**Hand-over after customer visit: harvester head for a rental fleet**

The customer rents forest harvesters by the week. Operators change often, the heads get knocked against standing trees, and a breakdown in the forest costs him the rent. He wants a single-grip harvester head that hangs from the crane. It takes hold of a standing tree, fells it, lays it over, strips the branches, measures the stem and cuts it into logs.

What it must do:
- Handle stems from 120 to 550 mm thick and up to 600 kg.
- Feed with at least 25 kN and at 4 m/s.
- Stand the shock of an 80 mm branch, which he puts at 36.5 kN on any one delimbing edge.
- Turn from upright through at least 120 degrees, so that it can work on slopes.
- Report length and diameter to the carrier while the stem runs.

Limits:
- 1,300 kg without hoses and oil, because it works at the end of a long crane.
- 1,650 mm wide when open, to get between trees in thinnings.
- Guarding against a broken saw chain is to be tested to ISO 11837.
- Mud, frost, resin and rain all year.

What it fits:
- The crane tip has two cheeks 20 mm thick and 103 mm apart, bored 45 mm, under a flat plate 100 mm above the bore's axis. Each cheek has two M8 threads, 33 mm from that axis.
- The carrier gives 300 l/min at up to 28 MPa, with pressure, return and drain hoses, two more hoses with their own valve on the carrier for turning the head, and 24 V fused at 20 A with a CAN bus. All of it comes down from the boom.

Whatever wears or breaks most should be changed beside the track with hand tools, and by one mechanic where its weight allows.

We expect 70 heads a year. The build cost should stay near 50,000 euros. Processes and suppliers are open.

## Design

**What the head has to carry**

At the brief's limits, head and stem weigh 1,900 kg, or 18.6 kN. The crane jerks its load, so I allow three times that, 56 kN, for everything between crane and frame. The delimbing edges see 36.5 kN along the stem, and the worst place for it is a blade's tip. The feed needs 25 kN, and the stem must not slip while it is driven.

**Three driven rollers**

Two spiked rollers on swinging arms close round the stem. All 28 MPa on those two alone would give enough force, but each would push nearly 15 kN through its spikes, and the stem would scrape along the frame. So a third, ribbed roller sits in the frame behind the stem.

On each side a 630 cm³ arm motor and a 315 cm³ frame motor run in series on 150 l/min. The arm roller turns at 150 / 0.63 = 238 rev/min on an effective diameter of 381 mm, which is 4.7 m/s. The centre roller has half the diameter at its waist and half the displacement, so it keeps nearly the same surface speed without a flow divider.

With 20 MPa on the arm motors and 8 MPa on the frame motors, the torques are 2,000 and 400 N m each. That makes 2 × 2,000 / 0.19 + 2 × 400 / 0.095 = 29 kN. The arm motors carry their rollers on their own bearings, which saves a gearbox and a shaft.

One 63 mm cylinder closes both arms, and a flat rod makes them move together, so the stem stays centred. At full pressure each arm gets at least 7.9 kN m. At up to 0.36 m, where stems touch, that presses a roller on with at least 22 kN, against the 10.5 kN that it has to push.

**Knives that pass each other**

One pair of knives could hold the stem only at one end, and it would swing in the rollers. I use two pairs, above and below the rollers, with a fixed knife on top for the back of the stem. Left and right blades lie at different heights: 25 mm apart in the upper pair and 37 mm in the lower.

The upper pair shares one cylinder and a coupling rod, because its angle also gives the diameter. The lower knives have a cylinder each, so that they follow a crooked stem.

A blade needs a thin edge, a thick back and a curve that tapers to the tip. Bent plate gives one thickness only, so the blades are sand-cast in 42CrMo4. Their edges are induction-hardened, and their roots stay soft for welding to a web and a turned sleeve. With 36.5 kN at an upper blade's tip, the worst place is the blade's first curve, which the load twists on a lever of 0.37 m. That is 13.5 kN m on about 41,000 mm³, or 330 MPa of shear, against 350 to 400 at yield if quenched and tempered, which leaves little margin.

The sleeve's two bronze bushes sit 208 mm apart on a 40 mm pin. They take 36.5 × 579 / 208 = 102 kN each, or 56 MPa over 40 × 45 mm.

**A frame from flat plate**

A cast frame would need large patterns and cores, which 70 heads a year cannot repay within the cost aim. The frame is a welded box of laser-cut S355. Four level shelves carry all knife and arm pivots, and the holes are bored in line after welding, since welding moves them. The stem rubs on the front, so that is 15 mm wear plate of 450 HB, bent to a shallow trough.

**Reaching across a 550 mm butt**

The saw pivots beside the stem, in a box on the left. The far side of a 550 mm stem is about 790 mm from the pivot. A 750 mm bar reaches 868 mm; one 100 mm shorter would not get through. A 19 cm³ motor drives the sprocket directly. The bar swings on a large sealed ball bearing round the motor, so the chain's drive stays on the swing axis. A switch reports the bar home before the feed may start. A catcher plate stands behind the sprocket for a broken chain.

**Hanging and tilting**

The crane pin carries a cast-steel link with two crossed eyes, and below it hangs a bought rotator rated 100 kN, against my 56 kN. Disc brakes built into the link damp the swing.

An arched frame behind the head carries the rotator above it and the tilt pivots low down. A single tilt cylinder would stand where the valves belong, so there are two of 80 mm, one at each side. A 600 kg stem held upright lies about 0.62 m ahead of the pivots and needs 3.6 kN m. I estimate 3 kN m more for the tilting frame itself. The cylinders give 6.6 kN m at 20 MPa and 9.2 at 28 MPa, at their shortest lever. The range is 140 degrees.

**Measuring what the stem does**

The driven rollers slip, so length comes from a free toothed wheel of 126 mm, pressed on by a small cylinder. Its 64-pole ring gives 128 counts a turn, about 3 mm each. Hall sensors under the top shelf read magnets on the upper knives and give the diameter.

**Oil, cables and the rental yard**

Three hoses and one cable loop behind the arch to a valve block under a rear hood. Doing without swivels limits rotation to 150 degrees each way. The block has eight sections with two solenoids each. At most eight are on together: 8 × 20 W / 24 V = 6.7 A, well inside the 20 A fuse.

The hood's two covers meet at the port block and come off with all hoses in place. The control module unplugs at three sockets. The top knife is held by three screws and two dowels. Knife and arm pivot pins come out after one bolt each, the lower left knife's with the saw bar swung out, and the cylinders' eye pins in knives and arms slide out by hand once their circlips are off.

**Order of assembly**

The frame is welded, bored and painted. The upper knives go in first, with their rod and cylinder, then the top knife and the lower knives. Measuring arm and centre roller follow from the front, and then arms, motors and rollers. The saw goes in from below, and its floor closes the box. Tilt frame, rotator and link come next, and valves, module and hood last.

**Check against the brief**

- *Stems of 120 to 550 mm:* met for grip and cut. The open spikes are 628 mm apart, and shut they come within about 80 mm of the centre roller. Clean delimbing at both ends of the range is to be tested.
- *600 kg stem:* met by calculation at rotator and tilt, for a stem gripped near its balance point; the tilt's share for the frame is an estimate.
- *Feed:* speed met, 4.7 m/s against 4; force 29 kN before losses, which have to be worked out and stay under 14%; the pull left on the stem is to be tested.
- *Branch shock:* the bushes hold by calculation, 56 MPa on bronze that yields near 150. The pivot pins come close to yield; they, the moving blades with their root welds, and the top knife are to be tested with a blow at the tip. Before that, their combined stresses have to be worked out, and weak sections thickened.
- *Tilt:* met, 140 degrees for 120.
- *Mass:* met, 1,150 of 1,300 kg.
- *Open width:* met, 1,484 mm over the roller guards, with 1,650 allowed.
- *Length and diameter:* both are read, and CAN lines run to the carrier; accuracy is to be tested.
- *Crane tip and supply:* met: 45 mm pin, 103 mm gap, plate 100 mm up, M8 threads at 33 mm; feed takes 2 × 150 = 300 l/min at 28 MPa.
- *Weather and knocks:* not shown. The main pivots are greased, module and bearings sealed, rollers guarded; mud and frost need a trial, a tree's blow a sum.
- *ISO 11837:* to be tested.
- *Roadside repair:* met for top knife, knife and arm pivot pins, and module. The saw bar's two bolts lie clear of the saw floor when the bar is swung out; changing the chain with the floor in place is to be tested. Worn spikes mean changing a whole roller, and the upper knives, at about 25 kg each, take two people.
- *Cost:* not costed, and has to be before release. The plate frame, the direct-drive rollers and the bought hydraulics serve it.

Some weak spots stay open. Empty, the head hangs an estimated 4 degrees off plumb; the rotator's place must be corrected after weighing. Thin stems run on the outer rings of spikes only, whose wear is to be tested. The saw's hoses pass close to cut plate edges, which must be dressed. The tilt cylinders' hoses need slack for the full 140 degrees, to be proved on the first head.

design.py (build123d, millimetres) builds the pieces and their assembly, and ends with product, the parts list, where each made piece names the folder of its shop programs. Its other words: bodies: what moves as one, the first standing still; joins: how the copies of a body hold; joints: a tree, each at 0 in the pose drawn; stops: copies that meet at the end of a range; loops: pins that close a linkage; couples: gears, screws, belts and cables; cables: drawn only; order: each copy with the way it comes from, and how far; show: about six seconds of the product at work; stands: false if it is held, hung or bolted down; mounted: what a wall, door or bench holds; part_of: the larger machine; carries: the load of its use; yearly: how many are made in a year; spec: the ratings, loads, sizes and flows of such a product; drives: what moves each axis; tools: tool points with their payload. Part 1 of 5:

FILE: design.py
"""Single-grip forestry harvester head with three feed rollers, four moving knives and a bottom saw.

It hangs upright and open. The stem runs along z against the frame's face, y = 0; the tree stands on the -y side.
"""
import functools
import math
from collections import namedtuple

from build123d import *


Ram = namedtuple("Ram", "bore outer rod pin eye_r eye_w shortest stroke neck nose ports clock", defaults=[0])
Brake = namedtuple("Brake", "disc_r pad_r angles")
Pivot = namedtuple("Pivot", "pin seat tube_bore outer length bush_length")

# ---- Plate, fits and seams
THIN, SKIN, BOX_T, WALL_T, PLATE_T, SHELF_T, HEAVY_T = 4, 6, 10, 12, 15, 20, 25
SEAM = 0.1  # root gap of a weld along a curve
PIN_PLAY = 0.06  # in a reamed H7 bore
BUSH_TIGHT, BEARING_TIGHT, JOURNAL_TIGHT = 0.08, 0.02, 0.01
BUSH_ROOM = 0.12  # on the bore of a bush, which closes as it is pressed in
PIN_TIGHT, PIN_SEAT = 0.04, 0.4  # an eye pin's press seat under its head, and its length in diameters
PIN_FLAT, PIN_STOP, PIN_STOP_GAP = 1, (12, 24, SKIN), 0.5  # a flat on a sliding pin's head, so far off its shank, lies beside a welded stop
PIN_SHORT = 2.5  # a pivot pin ends so far inside its last plate, so that its keeper seats whatever the plates' thickness
KEY_ROOM = 0.1  # DIN 6885 sliding fit: a hub's keyway is D10
END_PLAY, CLIP_GAP = 0.5, 0.8
LEAD_IN = 1
PAD_D, PAD_T, MOTOR_PAD = 66, 5, 148  # welded-on seats, faced to size after welding
EYE_BUSH = {25: 30, 30: 36}  # hardened steel bushes in the rods' eyes: bore, outside
PULL_THREAD = 14  # M8 in an eye pin's head, for a puller
CENTRE_HOLE = 5  # DIN 332, 60 degrees
GREASEWAY, GREASE_OUTLET, OIL_HOLE, NIPPLE_D, NIPPLE_THREAD = 9, 5.5, 4, 10, 9  # M10 x 1
GREASED = {"tilt": (56,), "rotator": (48, 110), "crane": (38, 96)}  # where a pin's greaseway comes out, from its head
CLEARANCE = {3: 3.4, 4: 4.5, 5: 5.5, 6: 6.6, 8: 9, 10: 11, 12: 13.5, 16: 17.5, 20: 22}
LOCK_WASHER = {8: (8.7, 13.5, 2.5), 10: (10.7, 16.6, 2.5), 16: (17, 25.4, 3.4), 20: (21.4, 39, 3.4)}  # DIN 25201-4 wedge-locking pairs: bore, outside, thickness
SUNK_HEAD = 2.24  # ISO 10642, in thread diameters
CIRCLIP = {12: (11.5, 1, 1.8), 20: (19, 1.2, 2.6), 25: (23.9, 1.2, 3), 30: (28.6, 1.5, 3.5), 35: (33, 1.5, 3.9)}  # DIN 471: groove, thickness, width of the back

# ---- Main frame. Outlines are corners (x, y) or (x, y, radius); levels are undersides
BASE_Z, LOWER_Z, MIDDLE_Z, TOP_Z = 150, 442, 890, 1182
DECK_Z = BASE_Z + SHELF_T
BACK_Y = 235
REAR_Y = BACK_Y + WALL_T
VEE, VEE_R, FACE_HALF = 12, 130, 300  # the face plate is a shallow trough for the stem
LOWER_SLOT, MIDDLE_SLOT = 190, 172  # where the shelves pass through the face plate
DOUBLER_SLOT_Z = MIDDLE_Z - SHELF_T - 3  # room for the scatter of two plates' thickness
FACE_LEFT = [(-36, TOP_Z), (-36, 1058, 40), (-64, 1000, 120), (-114, 947, 150), (-186, 922), (-186, 910.2), (-MIDDLE_SLOT, 910.2),
             (-MIDDLE_SLOT, DOUBLER_SLOT_Z), (-188, DOUBLER_SLOT_Z), (-188, 858), (-113, 838, 12), (-113, 808, 12), (-205, 768, 40), (-229, 725, 40),
             (-238, 615, 200), (-270, 500), (-270, 462.2), (-LOWER_SLOT, 462.2), (-LOWER_SLOT, 441.8), (-262, 441.8),
             (-262, 424), (-220, 400, 30), (-220, 228, 70), (-280, 192), (-280, 150), (-262, 150, 10), (-242, 135, 10)]
FACE_RIGHT = [(295, 135), (295, 174), (214, 174, 20), (216, 328, 150), (238, 418), (238, 441.8), (LOWER_SLOT, 441.8), (LOWER_SLOT, 462.2),
              (247, 462.2), (247, 497), (212, 605, 200), (212, 715, 300), (237, 815, 120), (284, 858), (284, DOUBLER_SLOT_Z), (MIDDLE_SLOT, DOUBLER_SLOT_Z),
              (MIDDLE_SLOT, 910), (36, 910, 15), (36, 1055, 10), (136, 1082, 160), (203, 1146, 20), (206, TOP_Z)]
SKIRT_WINDOW = (527, 112, 90, 50)  # way for the saw cylinder's hoses: along, z, wide, high
ROLLER_WINDOW = (96, 458, 689)  # half width, from, to
WHEEL_WINDOW = (140, 180, 441)
FACE_BOLT = (160, 713)
LOWER_SHELF = [(275, -85, 60), (350, -100, 50), (422, -62, 45), (418, 45, 40), (290, 150, 60), (280, BACK_Y)]
MIDDLE_SHELF_RIGHT = [(412, -78, 35), (422, 40, 40), (290, 150, 60), (280, BACK_Y)]
MIDDLE_SHELF_LEFT = [(-280, BACK_Y), (-300, 140, 60), (-445, 45, 30), (-494, -14, 12), (-400, -66, 40)]
DOUBLER = [(414, -62, 36), (416, 38, 36), (335, 38, 10), (300, -6, 20)]
SHELF_LIP = [(215, -54), (276, -81, 56), (349, -95, 46), (408, -64, 8), (398, -48, 8), (346, -75, 26), (280, -62, 36), (258, -54)]
SENSOR_GUARD, SENSOR_GUARD_Y = [(0, 0), (88, 0), (88, -30, 20), (72, -95, 10), (0, -95)], 128  # hangs under the top shelf
TOP_SHELF = [(215, -42, 80), (300, -32, 30), (336, 45, 30), (300, 110, 30), (215, 150, 40), (215, BACK_Y)]
BACK_WALL = [(200, DECK_Z), (200, 250, 20), (281, 268), (364, 316), (364, 532), (281, 548, 15), (281, 915), (215, 960, 40), (215, 1105, 20), (268, 1125),
             (268, 1228, 28), (195, 1228, 20), (180, 1197)]
CABLE_WAY, CABLE_WAY_Z, WINDOW_R = (166, 56), (410, 948), 18
BACK_WINDOWS = [(0, 770, 150, 90), *[(0, z, *CABLE_WAY) for z in CABLE_WAY_Z]]  # hose ways: x, z, wide, high
BACK_SIDE_WINDOWS = [(182, 664, 124, 120), (175, 814, 110, 124)]
LOWER_WALL_X, ROLLER_WALL_X = 180, 100  # the lower walls back the crank ears
LOWER_WALL_WINDOW = [(55, 296, 25), (178, 296, 25), (178, 406, 20), (55, 406, 25)]
EAR_RIB = [(BACK_Y, LOWER_Z), (160, LOWER_Z), (160, 290, 100), (120, DECK_Z), (172, DECK_Z), (186, 258, 30), (BACK_Y, 268)]  # backs a tilt ear
EAR_GUSSET = [(BACK_Y, 0), (BACK_Y, 120), (BACK_Y - 12, 120), (165, 12), (165, 0)]  # the same above the lower shelf
ROLLER_WALL_NOTCH = [(185, 845, 25), (185, 716, 25), (20, 716, 20), (20, 804, 8)]
UPPER_WALL = [(BACK_Y, 910), (BACK_Y, TOP_Z), (70, TOP_Z), (70, 1165), (185, 1110, 60), (185, 935, 15), (120, 925), (120, 910)]

# ---- Knives. A blade's stations: x and y of its inner face, heading, bottom, edge, rib width, rib top, and a smaller hone where it runs out
KNIFE_PIVOT = Pivot(pin=40, seat=48, tube_bore=44, outer=66, length=253, bush_length=45)
NIPPLE_Z, NIPPLE_ANGLE = 85, 20  # a sleeve's grease nipple
UPPER_AT, LOWER_AT = (265, 30), (300, 0)
UPPER_RANGE, LOWER_RANGE = [-2, 94], [0, 98]
UPPER_BLADE = [(HEAVY_T / 2, -136, 0, 0, 108, 70, 52, 4), (80, -173, -34, 0, 108, 68, 52), (139, -237, -58, 2, 108, 66, 52),
               (172, -324, -81, 8, 108, 68, 54), (168, -423, -104, 14, 108, 64, 56), (133, -503, -123, 20, 108, 54, 58),
               (99, -546, -135, 24, 108, 40, 58), (63, -576, -144, 30, 108, 28, 58)]
UPPER_BLADE_Z = {1: 926, -1: 1059}  # right, left: staggered, so that they pass each other
UPPER_HEADING, UPPER_HEEL, LOWER_HEADING, LOWER_HEEL = -90, 133, -35, 70
LOWER_BLADE = {1: [(87, -159, -63, 0, 84, 58, 64), (137, -263, -68, 4, 84, 56, 64), (161, -355, -85, 12, 84, 56, 64),
                   (153, -440, -104, 22, 84, 48, 64), (138, -486, -111, 28, 84, 36, 62), (121, -524, -116, 32, 84, 24, 60)],
               -1: [(92, -157, -66, 0, 88, 58, 66), (135, -245, -66, 2, 88, 58, 64), (160, -320, -78, 6, 88, 58, 62),
                    (165, -385, -97, 10, 88, 52, 62), (153, -437, -113, 14, 88, 40, 62), (128, -483, -122, 18, 88, 26, 62)]}
LOWER_HEEL_RIB, HEEL_HONE = (66, 68), 1  # wide, high; the hone runs out toward the weld
UPPER_ROOT, LOWER_ROOT = [(100, 70), (120, 50)], [(72, 50), (110, 30)]  # a blade's rib runs on beside its web to the sleeve: along, out
LOWER_BLADE_Z = {1: 181, -1: 302}
BLADE_PARTING, BLADE_T, EDGE_LAND, BEVEL = 40, 16, 3, 30  # as cast
HONE = 6  # height of the 45 degree bevel that is ground on a level edge, and milled on the top knife's waved one
DRAFT, END_DRAFT = 2, 1.2
TOP_KNIFE = [(0, 0, 0, 0, 149, 78, 58), (45, -2, -5, 0, 140, 78, 58), (105, -12, -13, 0, 137, 74, 58), (150, -24, -18, 20, 128, 64, 60),
             (192, -40, -22, 33, 120, 54, 62), (236, -60, -26, 22, 123, 44, 62), (276, -81, -29, 17, 127, 34, 62)]
TOP_KNIFE_PARTING = 46
TOP_KNIFE_Y, TOP_KNIFE_PITCH = 40, 70  # three M16 screws behind the blade, with two dowels between them
TOP_KNIFE_SCREWS = [(k * TOP_KNIFE_PITCH, TOP_KNIFE_Y) for k in (-1, 0, 1)]
TOP_KNIFE_DOWELS = [(k * TOP_KNIFE_PITCH / 2, TOP_KNIFE_Y) for k in (-1, 1)]
TOP_KNIFE_GRIP, TOP_KNIFE_COUNTERBORE, FOOT_STOCK = 40, 26, 2  # DIN 974
DOWEL, DOWEL_TIGHT, DOWEL_HOLE = (8, 24), 0.015, 8.5  # ISO 2338 m6
UPPER_WEB = {1: [(33, 922), (UPPER_HEEL, 922), (UPPER_HEEL, 1034), (95, 1058, 50), (62, 1125, 60), (33, 1160)],  # along the knife, z
             -1: [(33, 1010), (70, 1040, 40), (UPPER_HEEL, 1050), (UPPER_HEEL, 1167), (33, 1167)]}
LOWER_WEB = {1: [(33, 181), (LOWER_HEEL, 181), (LOWER_HEEL, 266), (54, 285, 30), (48, 340, 10), (33, 346)],
             -1: [(33, 300), (LOWER_HEEL, 300), (LOWER_HEEL, 390), (33, 404)]}
KNIFE_GUSSET_L, HEEL_GUSSET_Z = 120, {1: 190, -1: 335}
UPPER_CRANK, LOWER_CRANK, SENSOR_CRANK = 85, 80, 52
UPPER_LUG_ANGLE, UPPER_ROD_ANGLE = 145, -116
LOWER_LUG_ANGLE, LOWER_ANCHOR = 118, (30, 170)  # each lower knife has its cylinder, so that they follow a crooked stem
ANCHOR_PLATE = [(54, 142, 20), (80, 188, 15), (LOWER_WALL_X, 182), (LOWER_WALL_X, BACK_Y)]
ANCHOR_WAY_X = 112  # for the measuring wheel's hoses and cable
UPPER_LUG_Z, UPPER_ROD_Z, SENSOR_LUG_Z = (942, 978, 1057), 957.5, 1112
LOWER_LUG_Z = (305, 364)
LUG_R, KNIFE_RING_R, LUG_HORN, ROD_EYE_R = 27, 41, 5, 30
UPPER_ROD = [(0, 24), (74, 27, 40), (108, 72, 50), (240, 64, 200), (513, 22), (513, -22), (310, -2, 200), (110, 9, 110), (54, -20, 50), (0, -24)]
MAGNET_D, MAGNET_H, SENSOR_LUG_R = 12, 12, 14
SENSOR_ARC, SENSOR_R, SENSOR_H, SENSOR_SCREWS = (43, 112), (40, 64), 54, (74, 124)  # 8 degrees past the magnet's way at each end

# ---- Roller arms and rollers
ARM_PIVOT = Pivot(pin=40, seat=50, tube_bore=46, outer=76, length=389, bush_length=55)
ARM_AT, ARM_RANGE = (370, -10), [0, 69]
ARM_CRANK, ARM_LUG_R, ARM_ROD_EYE_R, ARM_LUG_ANGLE, ARM_ROD_ANGLE = 115, 33, 36, 128, -108
ARM_BOTTOM_Z, ARM_TOP_Z, ARM_LUG_Z, ARM_ROD_Z = 566, 795, (726, 837), 811
ARM_ROD = [(0, 31), (85, 50, 60), (150, 126, 100), (340, 116, 300), (732, 28), (732, -28), (420, 28, 300), (180, 52, 100), (80, -18, 100), (0, -31)]
ARM_RING_R, ARM_LUG_WRAP = 54, 14
ARM_L = 175  # as long as it can be: shut, the rollers all but meet
ARM_PLATE = [(-8, 0), (-8, -ARM_L), (296, -ARM_L), (296, -70, 30), (232, 10, 30), (0, 22)]  # from the pivot
ARM_COVER = [(38.2, 2), (228, 2, 14), (288, -73, 14), (288, -ARM_L)]
ARM_WEB_X = 1
HUB_X, HUB_Z, MOTOR_FACE_Y = 520, 690, ARM_AT[1] - ARM_L - HEAVY_T
ARM_MOTOR_D, ARM_MOTOR_FLANGE, ARM_MOTOR_PCD, ARM_MOTOR_SCREWS = 204, 270, 238, 8
PORT_PITCH, ARM_PORT_DEPTH = 40, 105  # a spanner turns a G3/4 fitting beside the G1/4 one
MOTOR_LINES = {-1: 30, 0: 12, 1: 30}  # a motor's two hoses of 19 bore, and its case drain between them
GUARD_R, GUARD_T, GUARD_W, GUARD_LIFT, GUARD_FROM, GUARD_SPAN = 214, 8, 205, 2, -46, 93
ROLLER_D, ROLLER_W, ROLLER_GAP, DISC_AT = 350, 170, 10, 146
HUB_PCD, HUB_BOLTS, HUB_PILOT, HUB_RING_D, HUB_CAP_T = 168, 6, 120, 204, 8
DISC_WINDOWS, DISC_WINDOW = 10, [(116, -17, 7), (153, -24, 9), (153, 24, 9), (116, 17, 7)]
SPIKE_D, SPIKE_H, SPIKE_SHANK, SPIKE_TIP = 25, 31, 12, 4
SPIKE_RINGS, SPIKES_A_RING, SPIKE_PITCH, FIRST_RING = 5, 16, 30, 35
ROLLER_TURN = {1: 28, -1: 18}

# ---- Centre roller
CENTRE_Y, CENTRE_Z = 87, 575
DRUM_D, DRUM_BORE, DRUM_W, RIBS = 154, 134, 180, 18  # it rolls on half the arm rollers' diameter, as its motors are half their size
RIB = [(90, 0), (90, 27), (62, 27), (52, 21), (42, 24), (32, 18), (22, 21), (11, 15), (0, 18)]
SHAFT_D, KEY_W, KEY_TO, CENTRE_HUB_L = 40, 12, 23.3, 76  # DIN 6885 key 12 x 8 x 70
FRAME_MOTOR_D, FRAME_MOTOR_L, FRAME_MOTOR_FLANGE, FRAME_MOTOR_PCD, FRAME_MOTOR_PILOT = 140, 200, 142, 160, 125  # ISO 3019-2 125 B4
FRAME_MOTOR_PORTS, FRAME_MOTOR_PORT_Z = 124, 76

# ---- Measuring wheel
WHEEL_PIVOT, WHEEL_ARM, WHEEL_LEAN, WHEEL_RANGE = (22, 412), 150, 12, [-4, 12]
WHEEL_D, WHEEL_TEETH, WHEEL_TOOTH, WHEEL_T, WHEEL_X = 126, 24, 8, 8, -10
WHEEL_PIN, WHEEL_TUBE_D, WHEEL_TUBE_L = 20, 40, 190
WHEEL_HOUSING_X, WHEEL_HOUSING_L, WHEEL_HOUSING_D, WHEEL_COLLAR_D = 6, 84, 76, 100
WHEEL_PLATE = [(-73, -20), (-73, -60, 6), (46, -60, 18), (46, -112), (88, -112), (88, -20)]
WHEEL_BEARING = (25, 33.6, 52, 15)  # 6205: bore, split, outside, width
WHEEL_SEAL, POLE_RING_D = (32, 52, 7), 44  # DIN 3760; the encoder reads the ring across 1 mm
WHEEL_SCREW_PCD, ENCODER_PCD = 42, 64
WHEEL_RAM_X, WHEEL_CRANK, WHEEL_ANCHOR = 66, 56, (212, 200)
BLOCK_X, BLOCK, BLOCK_SCREW_PITCH = 98, (36, 54, 28), 36  # pivot block: deep, high, wide

# ---- Saw box and saw
SAW_AT, SAW_HOME, SAW_SWING = (-485, -105), 29, 87
FLOOR_Z, ROOF_Z = 15, 285
SAW_SKIRT = [(329, 286), (262, 403, 25), (-350, 190)]
SAW_WALL = [(-350, 190), (-630, 60, 25), (-672, -82, 25), (-588, -193, 25), (-490, -240)]
SAW_FLOOR = [(341, 283), (269, 419, 30), (-355, 204), (-642, 70, 30), (-687, -85, 30), (-597, -205, 30), (-492, -256, 8), (100, 150, 200)]
FLOOR_DRAINS = [(-330, -92), (-430, -150)]
SAW_FRONT_X, SAW_FRONT_ANGLE, SAW_FRONT_L = -165, 33, 385
SAW_FRONT = [(0, 150), (268, 150, 10), (292, 135, 10), (SAW_FRONT_L, 135), (SAW_FRONT_L, 255), (372, 255), (350, 196, 25), (270, 206, 40), (190, ROOF_Z, 20), (0, ROOF_Z)]
SAW_WINDOWS = [(2, 105, 60, 120), (3, 125, 62, 96)]  # debris openings: panel, z, wide, high
ROOF_END_X = -350
RUNNER, RUNNERS = (640, 40), [(240, 92), (568, 14)]  # wear strips under the floor
FLOOR_NUTS = [(SAW_SKIRT, 1, 110), (SAW_SKIRT, 1, 360), (SAW_SKIRT, 1, 607), (SAW_WALL, 0, 230), (SAW_WALL, 2, 16)]  # wall, panel, along
ROOF_NUTS = [(SAW_WALL, 0, 50), (SAW_WALL, 0, 260), (SAW_WALL, 2, 16)]
NUT_BLOCK = 30
STAND_Z, STAND_BORE, STAND_D, STAND_FLANGE, STAND_PCD, STAND_SCREWS, STAND_FLOOR = 80, 128, 160, 216, 188, 6, 14
SWING_BEARING = (150, 166, 190, 20)  # 61830
RING_D, RING_LIP, RING_PCD, RING_SCREWS = 220, 4, 205, 8
SAW_MOTOR_PILOT, SAW_MOTOR_PCD, SAW_MOTOR_BEND, SAW_CAP_X, SAW_SHAFT, RETAINER_T = 80, 104, 22, 10, 25, 8
SAW_CRANK, SAW_CRANK_ANGLE, SAW_ANCHOR, STUD_POST = 130, 132, (430, 115), 25
BAR_Z, BAR_T, BAR_TAIL, BAR_L, CHAIN_R, BAR_BOLTS = 53, 6, 110, 750, 45, (140, 172)
NOSE_AT, CLAMP_AT = BAR_TAIL + BAR_L - CHAIN_R, sum(BAR_BOLTS) / 2
TENSIONER, TONGUE, TENSION_TRAVEL, SLIDE_GAP, OIL_Y = (66, 70, 32), (56, 38), 12, 0.3, 13
HOLDER_T = 11  # ground on both faces, for the tensioner to slide on
DECK_WAY, DECK_WAY_R, DECK_WAY_ANGLE = 18, 122, -42  # the tensioner's hose goes up through the deck half way round the swing
CUTTER_PITCH = 41  # four links of 0.404 inch chain

# ---- Tilt frame
TILT_AT, TILT = (330, 480), 140  # y, z
TILT_PIVOT = ARM_PIVOT._replace(outer=92, length=60)
ARCH_Y, ARCH_DEPTH, ARCH_HALF, ARCH_R, SEAT_Z = 270, 120, 300, 120, 1318
ARCH = [(330, 550), (368, 1015, 900), (385, 1235, 200), (330, 1335, 105), (175, 1362, 300), (90, 1388, 200)]
ARCH_RIM = [(318, 528), (368, 1330, 130)]
EAR_X, CRANK_EAR_X, TILT_BOSS_X = 250, 179, 279.5
TILT_CRANK, TILT_CRANK_ANGLE, TILT_ANCHOR = 110, -70, (330, 1195)
ANCHOR_HEAD_R, ANCHOR_PCD = 34, 52  # the band leaves no room for a circlip, so a tilt cylinder's upper pin is screwed on by its head
TILT_EAR = [(REAR_Y, 280), (415, 342, 36), (395, 528, 55), (REAR_Y, 558)]
OUTER_EAR = [(REAR_Y, 320), (325, 320, 38), (372, 440, 38), (372, 520, 38), (REAR_Y, 528)]
TIE_AT, TIE_D, TIE_WALL = (289, 365), 60, 10  # tubes that join the three ears of a side
CRANK_EAR = [(REAR_Y, 290), (402, 345, 30), (402, 408, 30), (REAR_Y, 435)]
TILT_GUSSET = (150, 1150, 8)
BUFFER_AT, BUFFER_D, BUFFER_H = (228, 1188), 75, 25
TILT_SWITCH_AT, SWITCH_GAP, SWITCH_OUT, SWITCH_GLAND_X = (274, 1170), 4, 14, -62  # y, z; it reads a gusset's edge from the side

# ---- Rotator, link and crane tip
ROTATOR_Y, ROTATOR_TURN, ROTATOR_D, ROTATOR_H = 130, -23, 212, 318
ROTATOR_PCD, ROTATOR_BOLTS, TIE_BOLTS, FORK_GAP, FORK_EAR = 150, 8, 10, 101, 32
LINK_L, LINK_W, ROTATOR_PIN, ROTATOR_BUSH, CRANE_PIN, CRANE_BUSH = 241, 100, 35, 41, 45, 50
LINK_HEAD = [(40, 95), (42, 128, 10), (75, 160, 50), (74, 258, 70), (38, 300, 45)]  # no wider than the vise opens
LINK_FOOT = [(0, -53), (24, -52, 40), (56, -22, 40), (64, 72, 30), (40, 112), (0, 114)]
LINK_BOSS_R, CRANE_EYE_R, LINK_BUSH_L = 20, 46, 37
CRANE_BRAKE, ROTATOR_BRAKE = Brake(disc_r=88, pad_r=72, angles=(-135, -90, -45)), Brake(disc_r=82, pad_r=67, angles=(67, 113))
LINK_SLOT, DISC_PLAY, ROTATOR_BRIDGE = 22, 0.3, 68  # each disc runs in a slot, and its flat lies against the fork that holds it
CRANE_SLOT, ROTATOR_SLOT = [(0, -92, 100), (100, -106, 10), (100, 85, 10)], [(0, -78), (90, -74), (90, 85, 76), (0, 89)]
BRAKE_PAD, BRAKE_SPRING, BRAKE_BORE = (28, 12), (14.2, 28, 16), 28.5  # 5.4 kN a pair of pads: 700 N m at the crane pin, 430 at the rotator's
ADJUSTER, ADJUSTER_THREAD, BRAKE_DEPTH = (30, 1.5, 14), 20, (LINK_W + PLATE_T) / 2 + BRAKE_PAD[1]
CHEEK_GAP, PIN_PROUD = 103, 1.5  # the cap seats on the crane pin's end, clear of the cheek
CRANE_HEAD_R, CRANE_SCREW_R, CRANE_SCREWS = 41, 33, (55, 125)  # two screws through its head keep the pin from turning or leaving
CAP_H = 33
CHEEK = [(-48, -48, 47), (44, -48, 47), (103, 100), (-38, 100)]
CRANE_PLATE = (170, 170)

# ---- Valves, tank, hood and module
VALVE, VALVE_Z, VALVE_FOOT = (180, 110, 376), 680, 30
MANIFOLD, MANIFOLD_Z = (304, 110, 60), -150
INLET, INLET_Y, INLET_Z, INLET_FITTING = (76, 220), 508, 750, 30  # the port block stands out between the hood's two covers
INLET_PORTS = [(36, 72), (36, -4), (20, -76)]  # pressure, return, drain: hose, z
JUNCTION, JUNCTION_AT, JUNCTION_SCREWS = (70, 30, 34), (-126, 912), (-24, 24)
VALVE_SCREWS = [(x, z) for x in (-60, 60) for z in (-202, 202)]
TANK_HALF, TANK_DEPTH, TANK_Z, TANK_H, TANK_TOP_T = 115, 225, 178, 168, 8  # 8 litres
FILLER_Y, FILLER_D, SUCTION_AT = 438, 42, (-70, 300)
HOOD_HALF, HOOD_TABS = 166, [(272, 575), (272, 1060)]
HOOD = [(REAR_Y + 2, 1122), (420, 1112, 20), (500, 960, 20), (500, 540, 20), (385, 374)]
UPPER_HOOD, LOWER_HOOD = [*HOOD[:3], (HOOD[2][0], INLET_Z + 1)], [(HOOD[2][0], INLET_Z - 1), *HOOD[3:]]
HOOD_SCREWS = [(UPPER_HOOD, 1, 40), (UPPER_HOOD, 2, 165), (LOWER_HOOD, 0, 40), (LOWER_HOOD, 1, 130)]  # cover, panel, along
MODULE, MODULE_Z, MODULE_WALL = (210, 110, 36), 1052, 10
BOARD, BOARD_Z, BOARD_HOLES = (184, 84, 2), 10, (172, 72)
BOARD_BOSS, BOARD_CORNER, HEADER_Y, BOARD_THREAD, LID_THREAD = 15, 4, 32, 7, 12
PEG_PITCH, PEG_Y = 16, 28.8  # the two pegs of the supply header
MODULE_EAR, LID_T, LID_H = 20, 5, 33  # the lid is a cup, with room for the pigtails and their plugs
HEADERS, SOCKET_Y = (-50, 0, 70), -15  # sensors, valves, supply; each socket stands off its header, so that its pigtail has slack
SOCKET_FLANGE, PLUG_AT, PLUG_L, PLUG_REACH = 4, 9, 44, 40  # M23 circular connectors
GASKET_W, GASKET_T, REBATE = 5, 3, 2  # the lid seats on the case, and squeezes the foam by a third

# ---- Cylinders, rated 28 MPa; their eyes are bushed and greased. clock: how far the ports are turned toward the pins' axis
UPPER_RAM = Ram(bore=50, outer=60, rod=30, pin=25, eye_r=26, eye_w=62, shortest=387, stroke=254, neck=45, nose=31, ports=(235, 270))
LOWER_RAM = Ram(bore=55, outer=65, rod=28, pin=25, eye_r=25, eye_w=42, shortest=251, stroke=123, neck=42, nose=30, ports=(62, 97), clock=90)
ARM_RAM = Ram(bore=63, outer=76, rod=36, pin=30, eye_r=32, eye_w=52, shortest=597, stroke=261, neck=100, nose=70, ports=(325, 360))
TILT_RAM = Ram(bore=80, outer=92, rod=36, pin=35, eye_r=34, eye_w=54, shortest=610, stroke=212, neck=56, nose=56, ports=(470, 510))
SAW_RAM = Ram(bore=40, outer=48, rod=18, pin=20, eye_r=19, eye_w=20, shortest=338, stroke=182, neck=35, nose=35, ports=(55, 90))
WHEEL_RAM = Ram(bore=20, outer=28, rod=12, pin=12, eye_r=12, eye_w=15, shortest=133, stroke=58, neck=22, nose=22, ports=(40, 70))
PORT_H = 22
FLANGE_T, HEAD_T, KEEPER_D, KEEPER_T = 4, 8, 52, 6

# ---- Hose bundle from the boom
WRAP, WRAP_D, WRAP_PITCH = [(268, 350, 1885), (-17, 440, 1474)], 96, 48


# ======== Geometry helpers
def polar(radius, angle, centre=(0, 0)):
    return centre[0] + radius * math.cos(math.radians(angle)), centre[1] + radius * math.sin(math.radians(angle))


def ring(pcd, count, start=0, centre=(0, 0)):
    return [polar(pcd / 2, start + 360 * k / count, centre) for k in range(count)]


def mirrored(corners):
    """The corners of the left half, in the order that continues the right half."""
    return [(-c[0], *c[1:]) for c in reversed(corners) if c[0]]


def symmetric(corners):
    return [*corners, *mirrored(corners)]


def rounded_path(corners, closed):
    """Lines through the corners, with a tangent arc at each that has a radius."""
    points, ends, edges = [Vector(c[0], c[1]) for c in corners], [], []
    for k, (corner, point) in enumerate(zip(corners, points)):
        if len(corner) < 3:
            ends.append((point, point))
            continue
        back, on = (points[k - 1] - point).normalized(), (points[(k + 1) % len(points)] - point).normalized()
        half = math.radians(back.get_angle(on)) / 2
        reach, rise = corner[2] / math.tan(half), corner[2] / math.sin(half) - corner[2]
        ends.append((point + back * reach, point + on * reach))
        edges.append(Edge.make_three_point_arc(ends[-1][0], point + (back + on).normalized() * rise, ends[-1][1]))
    for k in range(0 if closed else 1, len(points)):
        if (ends[k][0] - ends[k - 1][1]).dot(points[k] - points[k - 1]) <= 0:
            raise ValueError(f"the radii at {corners[k - 1]} and {corners[k]} overlap")
        edges.append(Edge.make_line(ends[k - 1][1], ends[k][0]))
    return Wire(edges)


def outline(corners, plane=Plane.XY):
    with BuildSketch(plane) as sketch:
        add(Face(rounded_path(corners, True)))
    return sketch.sketch


def turned(corners):
    """The half section (radius, z) of a round piece."""
    return outline(corners, Plane.XZ)


def tube_section(bore, outer, length, lead=LEAD_IN):
    """The half section of a ring with all four edges chamfered."""
    a, b = bore / 2, outer / 2
    return turned([(a + lead, 0), (b - lead, 0), (b, lead), (b, length - lead), (b - lead, length), (a + lead, length), (a, length - lead), (a, lead)])


Panel = namedtuple("Panel", "at length start way angle radius allowance")


def k_factor(radius, thickness):
    return 0.38 if radius <= thickness else 0.43 if radius <= 3 * thickness else 0.5


def panels(path, thickness):
    """The flats of a bent plate, each with the bend after it. The metal lies right of the path; radii are inside radii."""
    points, found, at = [Vector(c[0], c[1]) for c in path], [], 0
    start = points[0]
    for k in range(1, len(points)):
        way = (points[k] - points[k - 1]).normalized()
        on = (points[k + 1] - points[k]).normalized() if k < len(points) - 1 else way
        angle, radius = way.get_signed_angle(on), path[k][2] if k < len(points) - 1 else 0
        setback = (radius + thickness * (angle > 0)) * math.tan(math.radians(abs(angle)) / 2)
        length = (points[k] - start).length - setback
        allowance = math.radians(abs(angle)) * (radius + k_factor(radius, thickness) * thickness)
        found.append(Panel(at, length, start, way, angle, radius, allowance))
        at, start = at + length + allowance, points[k] + on * setback
    return found


def flat_length(path, thickness):
    last = panels(path, thickness)[-1]
    return last.at + last.length


def panel_plane(panel):
    """Where the blank lies, for this panel to be in its place."""
    return Plane(panel.start - panel.way * panel.at, x_dir=panel.way, z_dir=panel.way.cross(Vector(0, 0, 1)))


def folded(blank, path, thickness):
    """The blank (x along the path, y along the bends) bent to follow the path."""
    def between(x, length):
        return (blank & Face.make_rect(length, 4000, Plane((x + length / 2, 0, 0)))).faces()

    solids = []
    for panel in panels(path, thickness):
        plane, end = panel_plane(panel), panel.at + panel.length
        solids += [Solid.extrude(plane * face, plane.z_dir * thickness) for face in between(panel.at, panel.length)]
        for zone in between(end, panel.allowance) if panel.radius else []:
            low, high = min(v.Y for v in zone.vertices()), max(v.Y for v in zone.vertices())
            cut = Face(Wire.make_polygon([(end, low, 0), (end, high, 0), (end, high, thickness), (end, low, thickness)]))
            centre = plane.from_local_coords((end, 0, thickness + panel.radius if panel.angle > 0 else -panel.radius))
            solids.append(Solid.revolve(plane * cut, abs(panel.angle), Axis(centre, (0, 0, -panel.angle))))
    return solids[0].fuse(*solids[1:], tol=1e-4).clean()


def strip_blank(path, thickness, low, high):
    length = flat_length(path, thickness)
    return outline([(0, low), (length, low), (length, high), (0, high)])


def lug_sketch(crank, radius, pin, sleeve):
    """An eye on a saddle that is welded to a sleeve at the origin."""
    with BuildSketch() as sketch:
        Rectangle(crank, 2 * radius, align=(Align.MIN, Align.CENTER))
        with Locations((crank, 0)):
            Circle(radius)
            Circle(pin / 2, mode=Mode.SUBTRACT)
        Circle(sleeve / 2 + SEAM, mode=Mode.SUBTRACT)
        Rectangle(2 * math.sqrt((sleeve / 2) ** 2 - (radius - 3) ** 2), 4 * radius, mode=Mode.SUBTRACT)  # blunt horns
    return sketch.sketch


def lever_sketch(ring_r, crank, radius, pin, sleeve, angles=(0,)):
    """A ring that is welded round a sleeve at the origin, with a tapered lever and its eye at each angle."""
    lean = math.degrees(math.acos((ring_r - radius) / crank))
    with BuildSketch() as sketch:
        Circle(ring_r)
        for angle in angles:
            eye = polar(crank, angle)
            add(outline([polar(ring_r, angle - lean), polar(radius, angle - lean, eye), polar(radius, angle + lean, eye), polar(ring_r, angle + lean)]))
            with Locations(eye):
                Circle(radius)
                Circle(pin / 2, mode=Mode.SUBTRACT)
        Circle(sleeve / 2 + 2 * SEAM, mode=Mode.SUBTRACT)
    return sketch.sketch


def coupling_rod(corners, length, eye_r, pin, thickness):
    """A flat rod, bowed to pass the frame, and widest where it is bent most. Each eye has a bush and a grease nipple."""
    with BuildPart() as part:
        with BuildSketch():
            add(outline(corners))
            with Locations((0, 0), (length, 0)):
                Circle(eye_r)
                Circle(EYE_BUSH[pin] / 2, mode=Mode.SUBTRACT)
        extrude(amount=thickness)
        with Locations(*rod_nipples(length, eye_r, thickness)):
            Hole(NIPPLE_D / 2, eye_r - pin / 4)
    return part.part


def rod_nipples(length, eye_r, thickness):
    return [outward(-1, eye_r, 0, thickness / 2), outward(1, length + eye_r, 0, thickness / 2)]


def blade_sections(stations, parting, side, ground):
    """L sections of a cast knife: a blade with a bevelled edge on top, and a rib on its back, drafted from the parting."""
    lean, sections = math.tan(math.radians(DRAFT)), []
    for x, y, heading, bottom, edge, width, rib, *run_out in stations:
        below, above, hone = lean * (parting - bottom), lean * (edge - parting), min([HONE, *run_out])
        heel = min((BLADE_T - EDGE_LAND - above) / math.tan(math.radians(BEVEL)), edge - rib - 8)
        back = above + EDGE_LAND + heel * math.tan(math.radians(BEVEL))
        root = back + lean * (edge - heel - rib)
        ledge, shoulder = width - root, above + EDGE_LAND + hone * math.tan(math.radians(BEVEL))
        tip = [(shoulder, edge - hone), (shoulder - hone, edge)] if ground else [(above + EDGE_LAND, edge)]
        corners = [(0, parting), (below, bottom, 3), (width - below, bottom, min(0.35 * width, 0.8 * (parting - bottom))), (width, parting),
                   (width - lean * (rib - parting), rib, min(0.45 * ledge, 0.8 * (rib - parting))), (root, rib, min(0.35 * ledge, 6)),
                   (back, edge - heel), *tip, (above, edge)]
        out_x, out_y = polar(1, heading + 90)
        across = Vector(side * out_x, out_y)
        sections.append(Plane((side * x, y, 0), x_dir=across, z_dir=across.cross(Vector(0, 0, 1))) * Face(rounded_path(corners, True)))
    return sections


def blade_root(heading, corners, side=1):
    """The plan of the rib's end that is welded to the web's outer face and to the sleeve."""
    r, face = KNIFE_PIVOT.outer / 2 + SEAM, HEAVY_T / 2 + SEAM / 2
    plan = [(r * math.sqrt(2) - face, face), (r * (math.sqrt(2) - 1), r), *corners, (corners[-1][0], face)]
    return outline([hand(side, polar(off, heading + 90, polar(along, heading))) for along, off in plan][::-side])


def cast_knife(stations, parting, side=1, ground=True, root=None):
    """The sections lofted, with draft on both end faces."""
    rake = 120 * math.tan(math.radians(END_DRAFT))
    with BuildPart() as part:
        loft(blade_sections(stations, parting, side, ground))
        for (x, y, heading, *_), turn in ((stations[0], 180), (stations[-1], 0)):
            out = Vector(*hand(side, polar(1, heading + turn)))
            end = Plane((side * x, y, parting), x_dir=out, z_dir=out.cross(Vector(0, 0, 1)))
            extrude(outline([(-0.02, 0), (-rake, -120), (5, -120), (5, 120), (-rake, 120)], end), 90, both=True, mode=Mode.SUBTRACT)
        for z in (4, stations[0][6] - 4) if root else ():
            extrude(Pos(0, 0, parting) * root, z - parting, taper=DRAFT)
    return part.part


def face_y(x, depth=0):
    """y of the face plate at x, that deep behind its front."""
    return (VEE_R + depth) / math.cos(math.radians(VEE)) - VEE_R - abs(x) * math.tan(math.radians(VEE))


def behind_face(x):
    return x, face_y(x, PLATE_T + SEAM)


def shelf_front(slot):
    """A shelf's edge from the middle along the back of the face plate, and out through its slot."""
    return [(*behind_face(0), VEE_R + PLATE_T + SEAM), behind_face(slot), (slot, face_y(slot) - 10)]


# ======== Places worked out from the sizes
SIDES = (1, -1)  # right, left
BOTTOM = (Align.CENTER, Align.CENTER, Align.MIN)
TOP = (Align.CENTER, Align.CENTER, Align.MAX)
FLIP = Rot(180, 0, 0)


def hand(side, point):
    return side * point[0], point[1]


def facing(y, x=0, z=0):
    """For a piece drawn in x and z; its thickness runs from y toward the tree."""
    return Pos(x, y, z) * Rot(90, 0, 0)


def sideways(x, y=0, z=0):
    """For a piece drawn in y and z; its thickness runs from x to the right."""
    return Location(Plane((x, y, z), x_dir=(0, 1, 0), z_dir=(1, 0, 0)))


def both_walls(x, thickness, y=0, z=0):
    return [sideways(x, y, z), sideways(-x - thickness, y, z)]


def outward(side, x, y, z):
    """For a round piece whose z points away from the middle of the head."""
    return Location(Plane((side * x, y, z), x_dir=(0, side, 0), z_dir=(side, 0, 0)))


def level(side, at, z, thickness):
    """For a level plate drawn for the right side; it is turned over for the left."""
    return Pos(*at, z) if side > 0 else Pos(-at[0], at[1], z + thickness) * Rot(0, 180, 0)


def turned_to(side, at, z, angle):
    """On the pivot of that side, pointing along an angle given for the right side."""
    return Pos(*hand(side, at), z) * Rot(0, 0, angle if side > 0 else 180 - angle)


def span(start, end, z):
    """The places of both eyes of a level cylinder or rod."""
    turn = Rot(0, 0, math.degrees(math.atan2(end[1] - start[1], end[0] - start[0])))
    return Pos(*start, z) * turn, Pos(*end, z) * turn


def inside_wall(path, k, along, z):
    """The place of a nut block against panel k of a bent wall."""
    panel = panels(path, BOX_T)[k]
    return Location(Plane(panel.start + panel.way * along, x_dir=panel.way)) * Pos(0, NUT_BLOCK / 2, z)


def on_hood(path, k, along, x):
    """The place of a bolt's head on panel k of a cover."""
    panel = panels(path, THIN)[k]
    at = panel.start + panel.way * along
    return Location(Plane((x, at.X, at.Y), x_dir=(1, 0, 0), z_dir=(0, -panel.way.Y, panel.way.X)))


def point(place, x=0, y=0, z=0):
    return list((place * Pos(x, y, z)).position)


def direction(place, x=0, y=0, z=1):
    return list((place * Pos(x, y, z)).position - place.position)


FACE_PATH = [(FACE_HALF, face_y(FACE_HALF)), (0, face_y(0), VEE_R), (-FACE_HALF, face_y(FACE_HALF))]
FACE_MIDDLE = flat_length(FACE_PATH, PLATE_T) / 2
BAND_PATH = symmetric([(-ARCH_HALF, TILT_AT[1] - ARCH_DEPTH / 2), (-ARCH_HALF, SEAT_Z, ARCH_R)])
RIM_PATH = [*mirrored(ARCH_RIM)[::-1], (0, 1368, 400), *ARCH_RIM[::-1]]
TANK_PATH = [(-TANK_HALF, REAR_Y), (-TANK_HALF, REAR_Y + TANK_DEPTH, 10), (0, REAR_Y + TANK_DEPTH)]
SAW_FRONT_END = (SAW_FRONT_X, face_y(SAW_FRONT_X) - SEAM)
SAW_FRONT_START = polar(-SAW_FRONT_L, SAW_FRONT_ANGLE, SAW_FRONT_END)

UPPER_EYES = {s: hand(s, polar(UPPER_CRANK, UPPER_LUG_ANGLE, UPPER_AT)) for s in SIDES}
UPPER_ROD_EYE = polar(UPPER_CRANK, UPPER_ROD_ANGLE, hand(-1, UPPER_AT))
UPPER_ROD_L = math.dist(UPPER_ROD_EYE, UPPER_EYES[1])
LOWER_EYES = {s: hand(s, polar(LOWER_CRANK, LOWER_LUG_ANGLE, LOWER_AT)) for s in SIDES}
ARM_EYES = {s: hand(s, polar(ARM_CRANK, ARM_LUG_ANGLE, ARM_AT)) for s in SIDES}
ARM_ROD_EYE = polar(ARM_CRANK, ARM_ROD_ANGLE, hand(-1, ARM_AT))
ARM_ROD_L = math.dist(ARM_ROD_EYE, ARM_EYES[1])
TILT_EYE = polar(TILT_CRANK, TILT_CRANK_ANGLE, TILT_AT)
WHEEL_EYE = polar(WHEEL_ARM + WHEEL_CRANK, WHEEL_LEAN - 90, WHEEL_PIVOT)
UPPER_RAM_Z = (UPPER_LUG_Z[1] + PLATE_T + UPPER_LUG_Z[2]) / 2
LOWER_RAM_Z = (LOWER_LUG_Z[0] + PLATE_T + LOWER_LUG_Z[1]) / 2
ARM_RAM_Z = (ARM_LUG_Z[0] + PLATE_T + ARM_TOP_Z) / 2
TILT_RAM_X = (CRANK_EAR_X + PLATE_T + EAR_X) / 2
OUTER_EAR_X = TILT_BOSS_X + TILT_PIVOT.length + 1.5
ARM_BOX_H = ARM_TOP_Z - ARM_BOTTOM_Z - PLATE_T
TANK_TOP = TANK_Z + TANK_H + TANK_TOP_T
SLEEVE_LIFT = SHELF_T + PAD_T + END_PLAY + FLANGE_T

SAW = Pos(*SAW_AT, 0) * Rot(0, 0, SAW_HOME)
SAW_EYE = point(SAW, *polar(SAW_CRANK, SAW_CRANK_ANGLE))[:2]
SAW_ANCHOR_EYE = point(SAW, *SAW_ANCHOR)[:2]
DECK_WAY_AT = tuple(point(SAW, *polar(DECK_WAY_R, DECK_WAY_ANGLE))[:2])
SAW_MOTOR = SAW * Pos(0, 0, STAND_Z + STAND_FLOOR)
SAW_MOTOR_HEAD = Pos(0, 0, 70) * Rot(0, -SAW_MOTOR_BEND, 0)
FLOOR_BLOCKS = [inside_wall(*at, FLOOR_Z + BOX_T) for at in FLOOR_NUTS]
ROOF_BLOCKS = [inside_wall(*at, ROOF_Z - PLATE_T) for at in ROOF_NUTS]
HUBS = {s: facing(MOTOR_FACE_Y, s * HUB_X, HUB_Z) for s in SIDES}
ROLLERS = {s: HUBS[s] * Rot(0, 0, ROLLER_TURN[s]) for s in SIDES}
SPIKES = [Rot(0, 0, 180 * k / SPIKES_A_RING) * Pos(ROLLER_D / 2, 0, ROLLER_GAP + FIRST_RING + row * SPIKE_PITCH) * Rot(0, 90, 0)
          for k in range(2 * SPIKES_A_RING) for row in range(k % 2, SPIKE_RINGS, 2)]
CENTRE = sideways(0, CENTRE_Y, CENTRE_Z)
RIB_PLACES = [Pos(0, CENTRE_Y, CENTRE_Z) * Rot(360 * k / RIBS, 0, 0) * Pos(0, DRUM_D / 2, -BOX_T / 2) for k in range(RIBS)]
FRAME_MOTORS = {s: outward(s, ROLLER_WALL_X + WALL_T + PAD_T, CENTRE_Y, CENTRE_Z) for s in SIDES}
WHEEL_ARM_AT = Pos(0, *WHEEL_PIVOT) * Rot(WHEEL_LEAN, 0, 0)
WHEEL = WHEEL_ARM_AT * sideways(0, 0, -WHEEL_ARM)
ROTATOR = Pos(0, ROTATOR_Y, SEAT_Z)
LINK = ROTATOR * Rot(0, 0, ROTATOR_TURN) * Pos(0, 0, ROTATOR_H)
CRANE = LINK * facing(0, 0, LINK_L)
CRANE_BRAKES = [facing(0, 0, LINK_L) * Pos(*polar(CRANE_BRAKE.pad_r, angle)) for angle in CRANE_BRAKE.angles]  # in the link
ROTATOR_BRAKES = [sideways(0, *polar(ROTATOR_BRAKE.pad_r, angle)) for angle in ROTATOR_BRAKE.angles]
BRAKES = CRANE_BRAKES + ROTATOR_BRAKES
TILT_SWITCH = sideways(SWITCH_GAP - TILT_GUSSET[0], *TILT_SWITCH_AT)
VALVE_AT = Pos(0, REAR_Y, VALVE_Z)
HOOD_SCREW_X = HOOD_HALF - NUT_BLOCK / 2
HOOD_BOLTS = [on_hood(*at, s * HOOD_SCREW_X) for s in SIDES for at in HOOD_SCREWS]
MODULE_AT = Pos(0, REAR_Y, MODULE_Z) * Rot(-90, 0, 0)
LID_SCREWS = [(x * (MODULE[0] - MODULE_WALL) / 2, y * (MODULE[1] - MODULE_WALL) / 2) for x in (-1, 1) for y in (-1, 1)]
BOARD_SCREWS = [(x * BOARD_HOLES[0] / 2, y * BOARD_HOLES[1] / 2) for x in (-1, 1) for y in (-1, 1)]
MODULE_SCREWS = [(x * (MODULE[0] + MODULE_EAR) / 2, y * 35) for x in (-1, 1) for y in (-1, 1)]

RAMS = {  # the places of barrel and piston rod
    "upper": span(UPPER_EYES[-1], UPPER_EYES[1], UPPER_RAM_Z),
    "lower right": span(LOWER_ANCHOR, LOWER_EYES[1], LOWER_RAM_Z),
    "lower left": span(hand(-1, LOWER_ANCHOR), LOWER_EYES[-1], LOWER_RAM_Z),
    "arm": span(ARM_EYES[-1], ARM_EYES[1], ARM_RAM_Z),
    "saw": [p * FLIP for p in span(SAW_ANCHOR_EYE, SAW_EYE, (STAND_Z + BASE_Z) / 2)],
    "wheel": [sideways(WHEEL_RAM_X) * p * FLIP for p in span(WHEEL_ANCHOR, WHEEL_EYE, 0)],
    "right tilt": [sideways(TILT_RAM_X) * p for p in span(TILT_ANCHOR, TILT_EYE, 0)],
    "left tilt": [sideways(-TILT_RAM_X) * p for p in span(TILT_ANCHOR, TILT_EYE, 0)],
}


# ======== Main frame: a welded box of laser-cut plate, bored after welding
def face_plate_blank():
    with BuildSketch() as blank:
        add(outline([(FACE_MIDDLE - c[0], *c[1:]) for c in FACE_LEFT + FACE_RIGHT]))
        for half, low, high in (ROLLER_WINDOW, WHEEL_WINDOW):
            with Locations((FACE_MIDDLE, (low + high) / 2)):
                RectangleRounded(2 * half, high - low, 8, mode=Mode.SUBTRACT)
        with Locations(*[(FACE_MIDDLE + s * FACE_BOLT[0], FACE_BOLT[1]) for s in SIDES]):
            Circle(CLEARANCE[20] / 2, mode=Mode.SUBTRACT)
    return blank.sketch


def make_face_plate():
    with BuildPart() as part:
        add(folded(face_plate_blank(), FACE_PATH, PLATE_T))
    return part.part

def make_base_plate():
    """The frame's bottom, which runs on into the saw box as the saw's deck."""
    front = [polar(230, SAW_FRONT_ANGLE, SAW_FRONT_START), behind_face(-285), shelf_front(LOWER_SLOT)[0], behind_face(290), (350, -45, 30), (358, 60, 40), (300, 200, 60)]
    walls = [(c[0], c[1], c[2] + 2) if len(c) > 2 else c for c in SAW_SKIRT + SAW_WALL[1:]]
    with BuildPart() as part:
        extrude(outline(front + walls + [SAW_FRONT_START]), SHELF_T)
        with Locations(*symmetric([LOWER_AT])):
            Hole(KNIFE_PIVOT.pin / 2)
        with Locations(SAW_AT):
            Hole(STAND_D / 2 + 0.25)
        with Locations(*ring(STAND_PCD, STAND_SCREWS, SAW_HOME, SAW_AT)):
            Hole(5)  # M10
        with Locations(tuple(SAW_EYE)):
            Hole(9)  # M18 x 1 for the saw's home switch
        with Locations(tuple(SAW_ANCHOR_EYE)):
            Hole(SAW_RAM.pin / 2 + SEAM)
        with Locations(DECK_WAY_AT):
            Hole(DECK_WAY / 2)
    return part.part


def make_lower_shelf():
    with BuildPart() as part:
        extrude(outline(symmetric(shelf_front(LOWER_SLOT) + LOWER_SHELF)), SHELF_T)
        with BuildSketch():  # the centre roller turns close above the shelf, and bark falls through
            with Locations((0, CENTRE_Y + 15)):
                RectangleRounded(2 * ROLLER_WINDOW[0], 140, 12)
        extrude(amount=SHELF_T, mode=Mode.SUBTRACT)
        with Locations(*symmetric([LOWER_AT])):
            Hole(KNIFE_PIVOT.pin / 2)
        with Locations(*symmetric([ARM_AT])):
            Hole(ARM_PIVOT.pin / 2)
    return part.part


def make_middle_shelf():
    front = shelf_front(MIDDLE_SLOT)
    with BuildPart() as part:
        extrude(outline(front + MIDDLE_SHELF_RIGHT + MIDDLE_SHELF_LEFT + mirrored(front)), SHELF_T)
        with Locations(*symmetric([UPPER_AT])):
            Hole(KNIFE_PIVOT.pin / 2)
        with Locations(*symmetric([ARM_AT])):
            Hole(ARM_PIVOT.pin / 2)
        with Locations(*ARM_EYES.values()):
            Hole(21)  # the arm cylinder's pins go in here
    return part.part


def make_shelf_doubler():
    with BuildPart() as part:
        extrude(outline([(MIDDLE_SLOT, face_y(MIDDLE_SLOT) - 4), *DOUBLER, (MIDDLE_SLOT, 0)]), SHELF_T)
        with Locations(ARM_AT):
            Hole(ARM_PIVOT.pin / 2)
    return part.part


def make_top_shelf():
    with BuildPart() as part:
        extrude(outline(symmetric([(0, face_y(0), VEE_R), *TOP_SHELF])), PLATE_T)
        with Locations(*symmetric([UPPER_AT])):
            Hole(KNIFE_PIVOT.pin / 2)
        with Locations(*symmetric([polar(SENSOR_CRANK, a, UPPER_AT) for a in SENSOR_SCREWS])):
            Hole(CLEARANCE[6] / 2)
        with Locations(*UPPER_EYES.values()):
            Hole(18)  # the upper cylinder's pins go in here
        with Locations(*TOP_KNIFE_SCREWS):
            Hole(8)  # M16
        with Locations(*TOP_KNIFE_DOWELS):
            Hole(DOWEL[0] / 2)
    return part.part


def make_back_wall():
    with BuildPart() as part:
        with BuildSketch():
            add(outline(symmetric(BACK_WALL)))
            for x, z, wide, high in BACK_WINDOWS + symmetric(BACK_SIDE_WINDOWS):
                with Locations((x, z)):
                    RectangleRounded(wide, high, WINDOW_R, mode=Mode.SUBTRACT)
        extrude(amount=WALL_T)
        with Locations(*[(x, VALVE_Z + z) for x, z in VALVE_SCREWS], *symmetric([BUFFER_AT])):
            Hole(6)  # M12
        with Locations(*[(x, MODULE_Z + z) for x, z in MODULE_SCREWS], *[(JUNCTION_AT[0] + x, JUNCTION_AT[1]) for x in JUNCTION_SCREWS]):
            Hole(3)  # M6
        with Locations((SWITCH_GLAND_X, TILT_SWITCH_AT[1])):
            Hole(8)  # M16 x 1.5
    return part.part


def make_lower_wall():
    front = behind_face(LOWER_WALL_X)[1]
    with BuildPart() as part:
        extrude(outline([(front, DECK_Z), (BACK_Y, DECK_Z), (BACK_Y, LOWER_Z), (front, LOWER_Z)]), WALL_T)
        extrude(outline(LOWER_WALL_WINDOW), WALL_T, mode=Mode.SUBTRACT)
    return part.part


def make_roller_wall():
    front, low = behind_face(ROLLER_WALL_X)[1], LOWER_Z + SHELF_T
    notch = [(front, ROLLER_WALL_NOTCH[0][1]), *ROLLER_WALL_NOTCH, (front, ROLLER_WALL_NOTCH[-1][1])]
    with BuildPart() as part:
        extrude(outline([(front, low), (BACK_Y, low), (BACK_Y, MIDDLE_Z), (front, MIDDLE_Z), *notch]), WALL_T)
        with Locations((CENTRE_Y, CENTRE_Z)):
            Hole(FRAME_MOTOR_PILOT / 2)
            with PolarLocations(FRAME_MOTOR_PCD / 2, 4, 45):
                Hole(6)  # M12
    return part.part


def make_upper_wall():
    with BuildPart() as part:
        extrude(outline(UPPER_WALL), WALL_T)
    return part.part


def make_ear_rib():
    with BuildPart() as part:
        extrude(outline(EAR_RIB), SHELF_T)
    return part.part


def make_ear_gusset():
    with BuildPart() as part:
        extrude(outline(EAR_GUSSET), SHELF_T)
    return part.part


def make_anchor_plate():
    """Spans the lower walls, and takes both lower cylinders."""
    with BuildPart() as part:
        extrude(outline(symmetric(ANCHOR_PLATE)), PLATE_T)
        with Locations(*symmetric([LOWER_ANCHOR])):
            Hole(LOWER_RAM.pin / 2)
        with BuildSketch():
            with Locations(*symmetric([(ANCHOR_WAY_X, BACK_Y)])):
                RectangleRounded(40, 36, 12)
        extrude(amount=PLATE_T, mode=Mode.SUBTRACT)
    return part.part


def make_shelf_lip():
    with BuildPart() as part:
        extrude(outline(SHELF_LIP), SKIN)
    return part.part


def make_sensor_guard():
    with BuildPart() as part:
        extrude(outline(SENSOR_GUARD), SKIN)
    return part.part


def make_switch_tab():
    """Holds the tilt switch beside the gusset's way, so that the buffers may give as far as they will"""
    foot = REAR_Y - TILT_SWITCH_AT[0]
    with BuildPart() as part:
        extrude(outline([(foot, -20), (20, -20, 12), (20, 20, 12), (foot, 20)]), WALL_T)
        Hole(9)  # M18 x 1
    return part.part


def make_thrust_pad():
    return washer(KNIFE_PIVOT.pin, PAD_D, PAD_T)


def make_motor_pad():
    with BuildPart() as part:
        with BuildSketch():
            RectangleRounded(MOTOR_PAD, MOTOR_PAD, 16)
        extrude(amount=PAD_T)
        Hole(FRAME_MOTOR_PILOT / 2)
        with PolarLocations(FRAME_MOTOR_PCD / 2, 4, 45):
            Hole(CLEARANCE[12] / 2)
    return part.part


def make_tilt_ear():
    with BuildPart() as part:
        extrude(outline(TILT_EAR), SHELF_T)
        with Locations(TILT_AT):
            Hole(TILT_PIVOT.pin / 2)
        with Locations(TILT_EYE):
            Hole(TILT_RAM.pin / 2)
    return part.part


def make_outer_ear():
    with BuildPart() as part:
        extrude(outline(OUTER_EAR), SHELF_T)
        with Locations(TILT_AT):
            Hole(TILT_PIVOT.pin / 2)
    return part.part


def make_crank_ear():
    with BuildPart() as part:
        extrude(outline(CRANK_EAR), PLATE_T)
        with Locations(TILT_EYE):
            Hole(TILT_RAM.pin / 2)
    return part.part


def make_inner_tie():
    return washer(TIE_D - 2 * TIE_WALL, TIE_D, EAR_X - CRANK_EAR_X - PLATE_T)


def make_outer_tie():
    return washer(TIE_D - 2 * TIE_WALL, TIE_D, OUTER_EAR_X - EAR_X - SHELF_T)


def top_knife_stations():
    return [(-x, y, -heading, *rest) for x, y, heading, *rest in TOP_KNIFE[:0:-1]] + TOP_KNIFE


@functools.cache
def make_top_knife(ground=True):
    with BuildPart() as part:
        add(cast_knife([(*s[:3], s[3] + 4, *s[4:]) for s in top_knife_stations()], TOP_KNIFE_PARTING, ground=ground))
        with BuildSketch(Plane.XY.offset(20)):  # the foot that is faced, and screwed to the top shelf
            with Locations((0, 34)):
                RectangleRounded(190, 44, 10)
        extrude(amount=-20 if ground else -20 - FOOT_STOCK, taper=DRAFT)
        if ground:
            with Locations(*[(x, y, TOP_KNIFE_GRIP) for x, y in TOP_KNIFE_SCREWS]):
                Hole(CLEARANCE[16] / 2)
                Cylinder(TOP_KNIFE_COUNTERBORE / 2, TOP_KNIFE_GRIP, align=BOTTOM, mode=Mode.SUBTRACT)
            with Locations(*[Pos(x, y) * FLIP for x, y in TOP_KNIFE_DOWELS]):
                CounterSinkHole(DOWEL_HOLE / 2, DOWEL_HOLE / 2 + LEAD_IN, counter_sink_angle=90)
    return part.part


# ======== Saw box
def saw_wall_blank():
    with BuildSketch() as blank:
        add(strip_blank(SAW_WALL, BOX_T, FLOOR_Z + BOX_T, ROOF_Z))
        for k, z, wide, high in SAW_WINDOWS:
            panel = panels(SAW_WALL, BOX_T)[k]
            with Locations((panel.at + panel.length / 2, z)):
                RectangleRounded(wide, high, 16, mode=Mode.SUBTRACT)
    return blank.sketch


def make_saw_wall():
    with BuildPart() as part:
        add(folded(saw_wall_blank(), SAW_WALL, BOX_T))
    return part.part
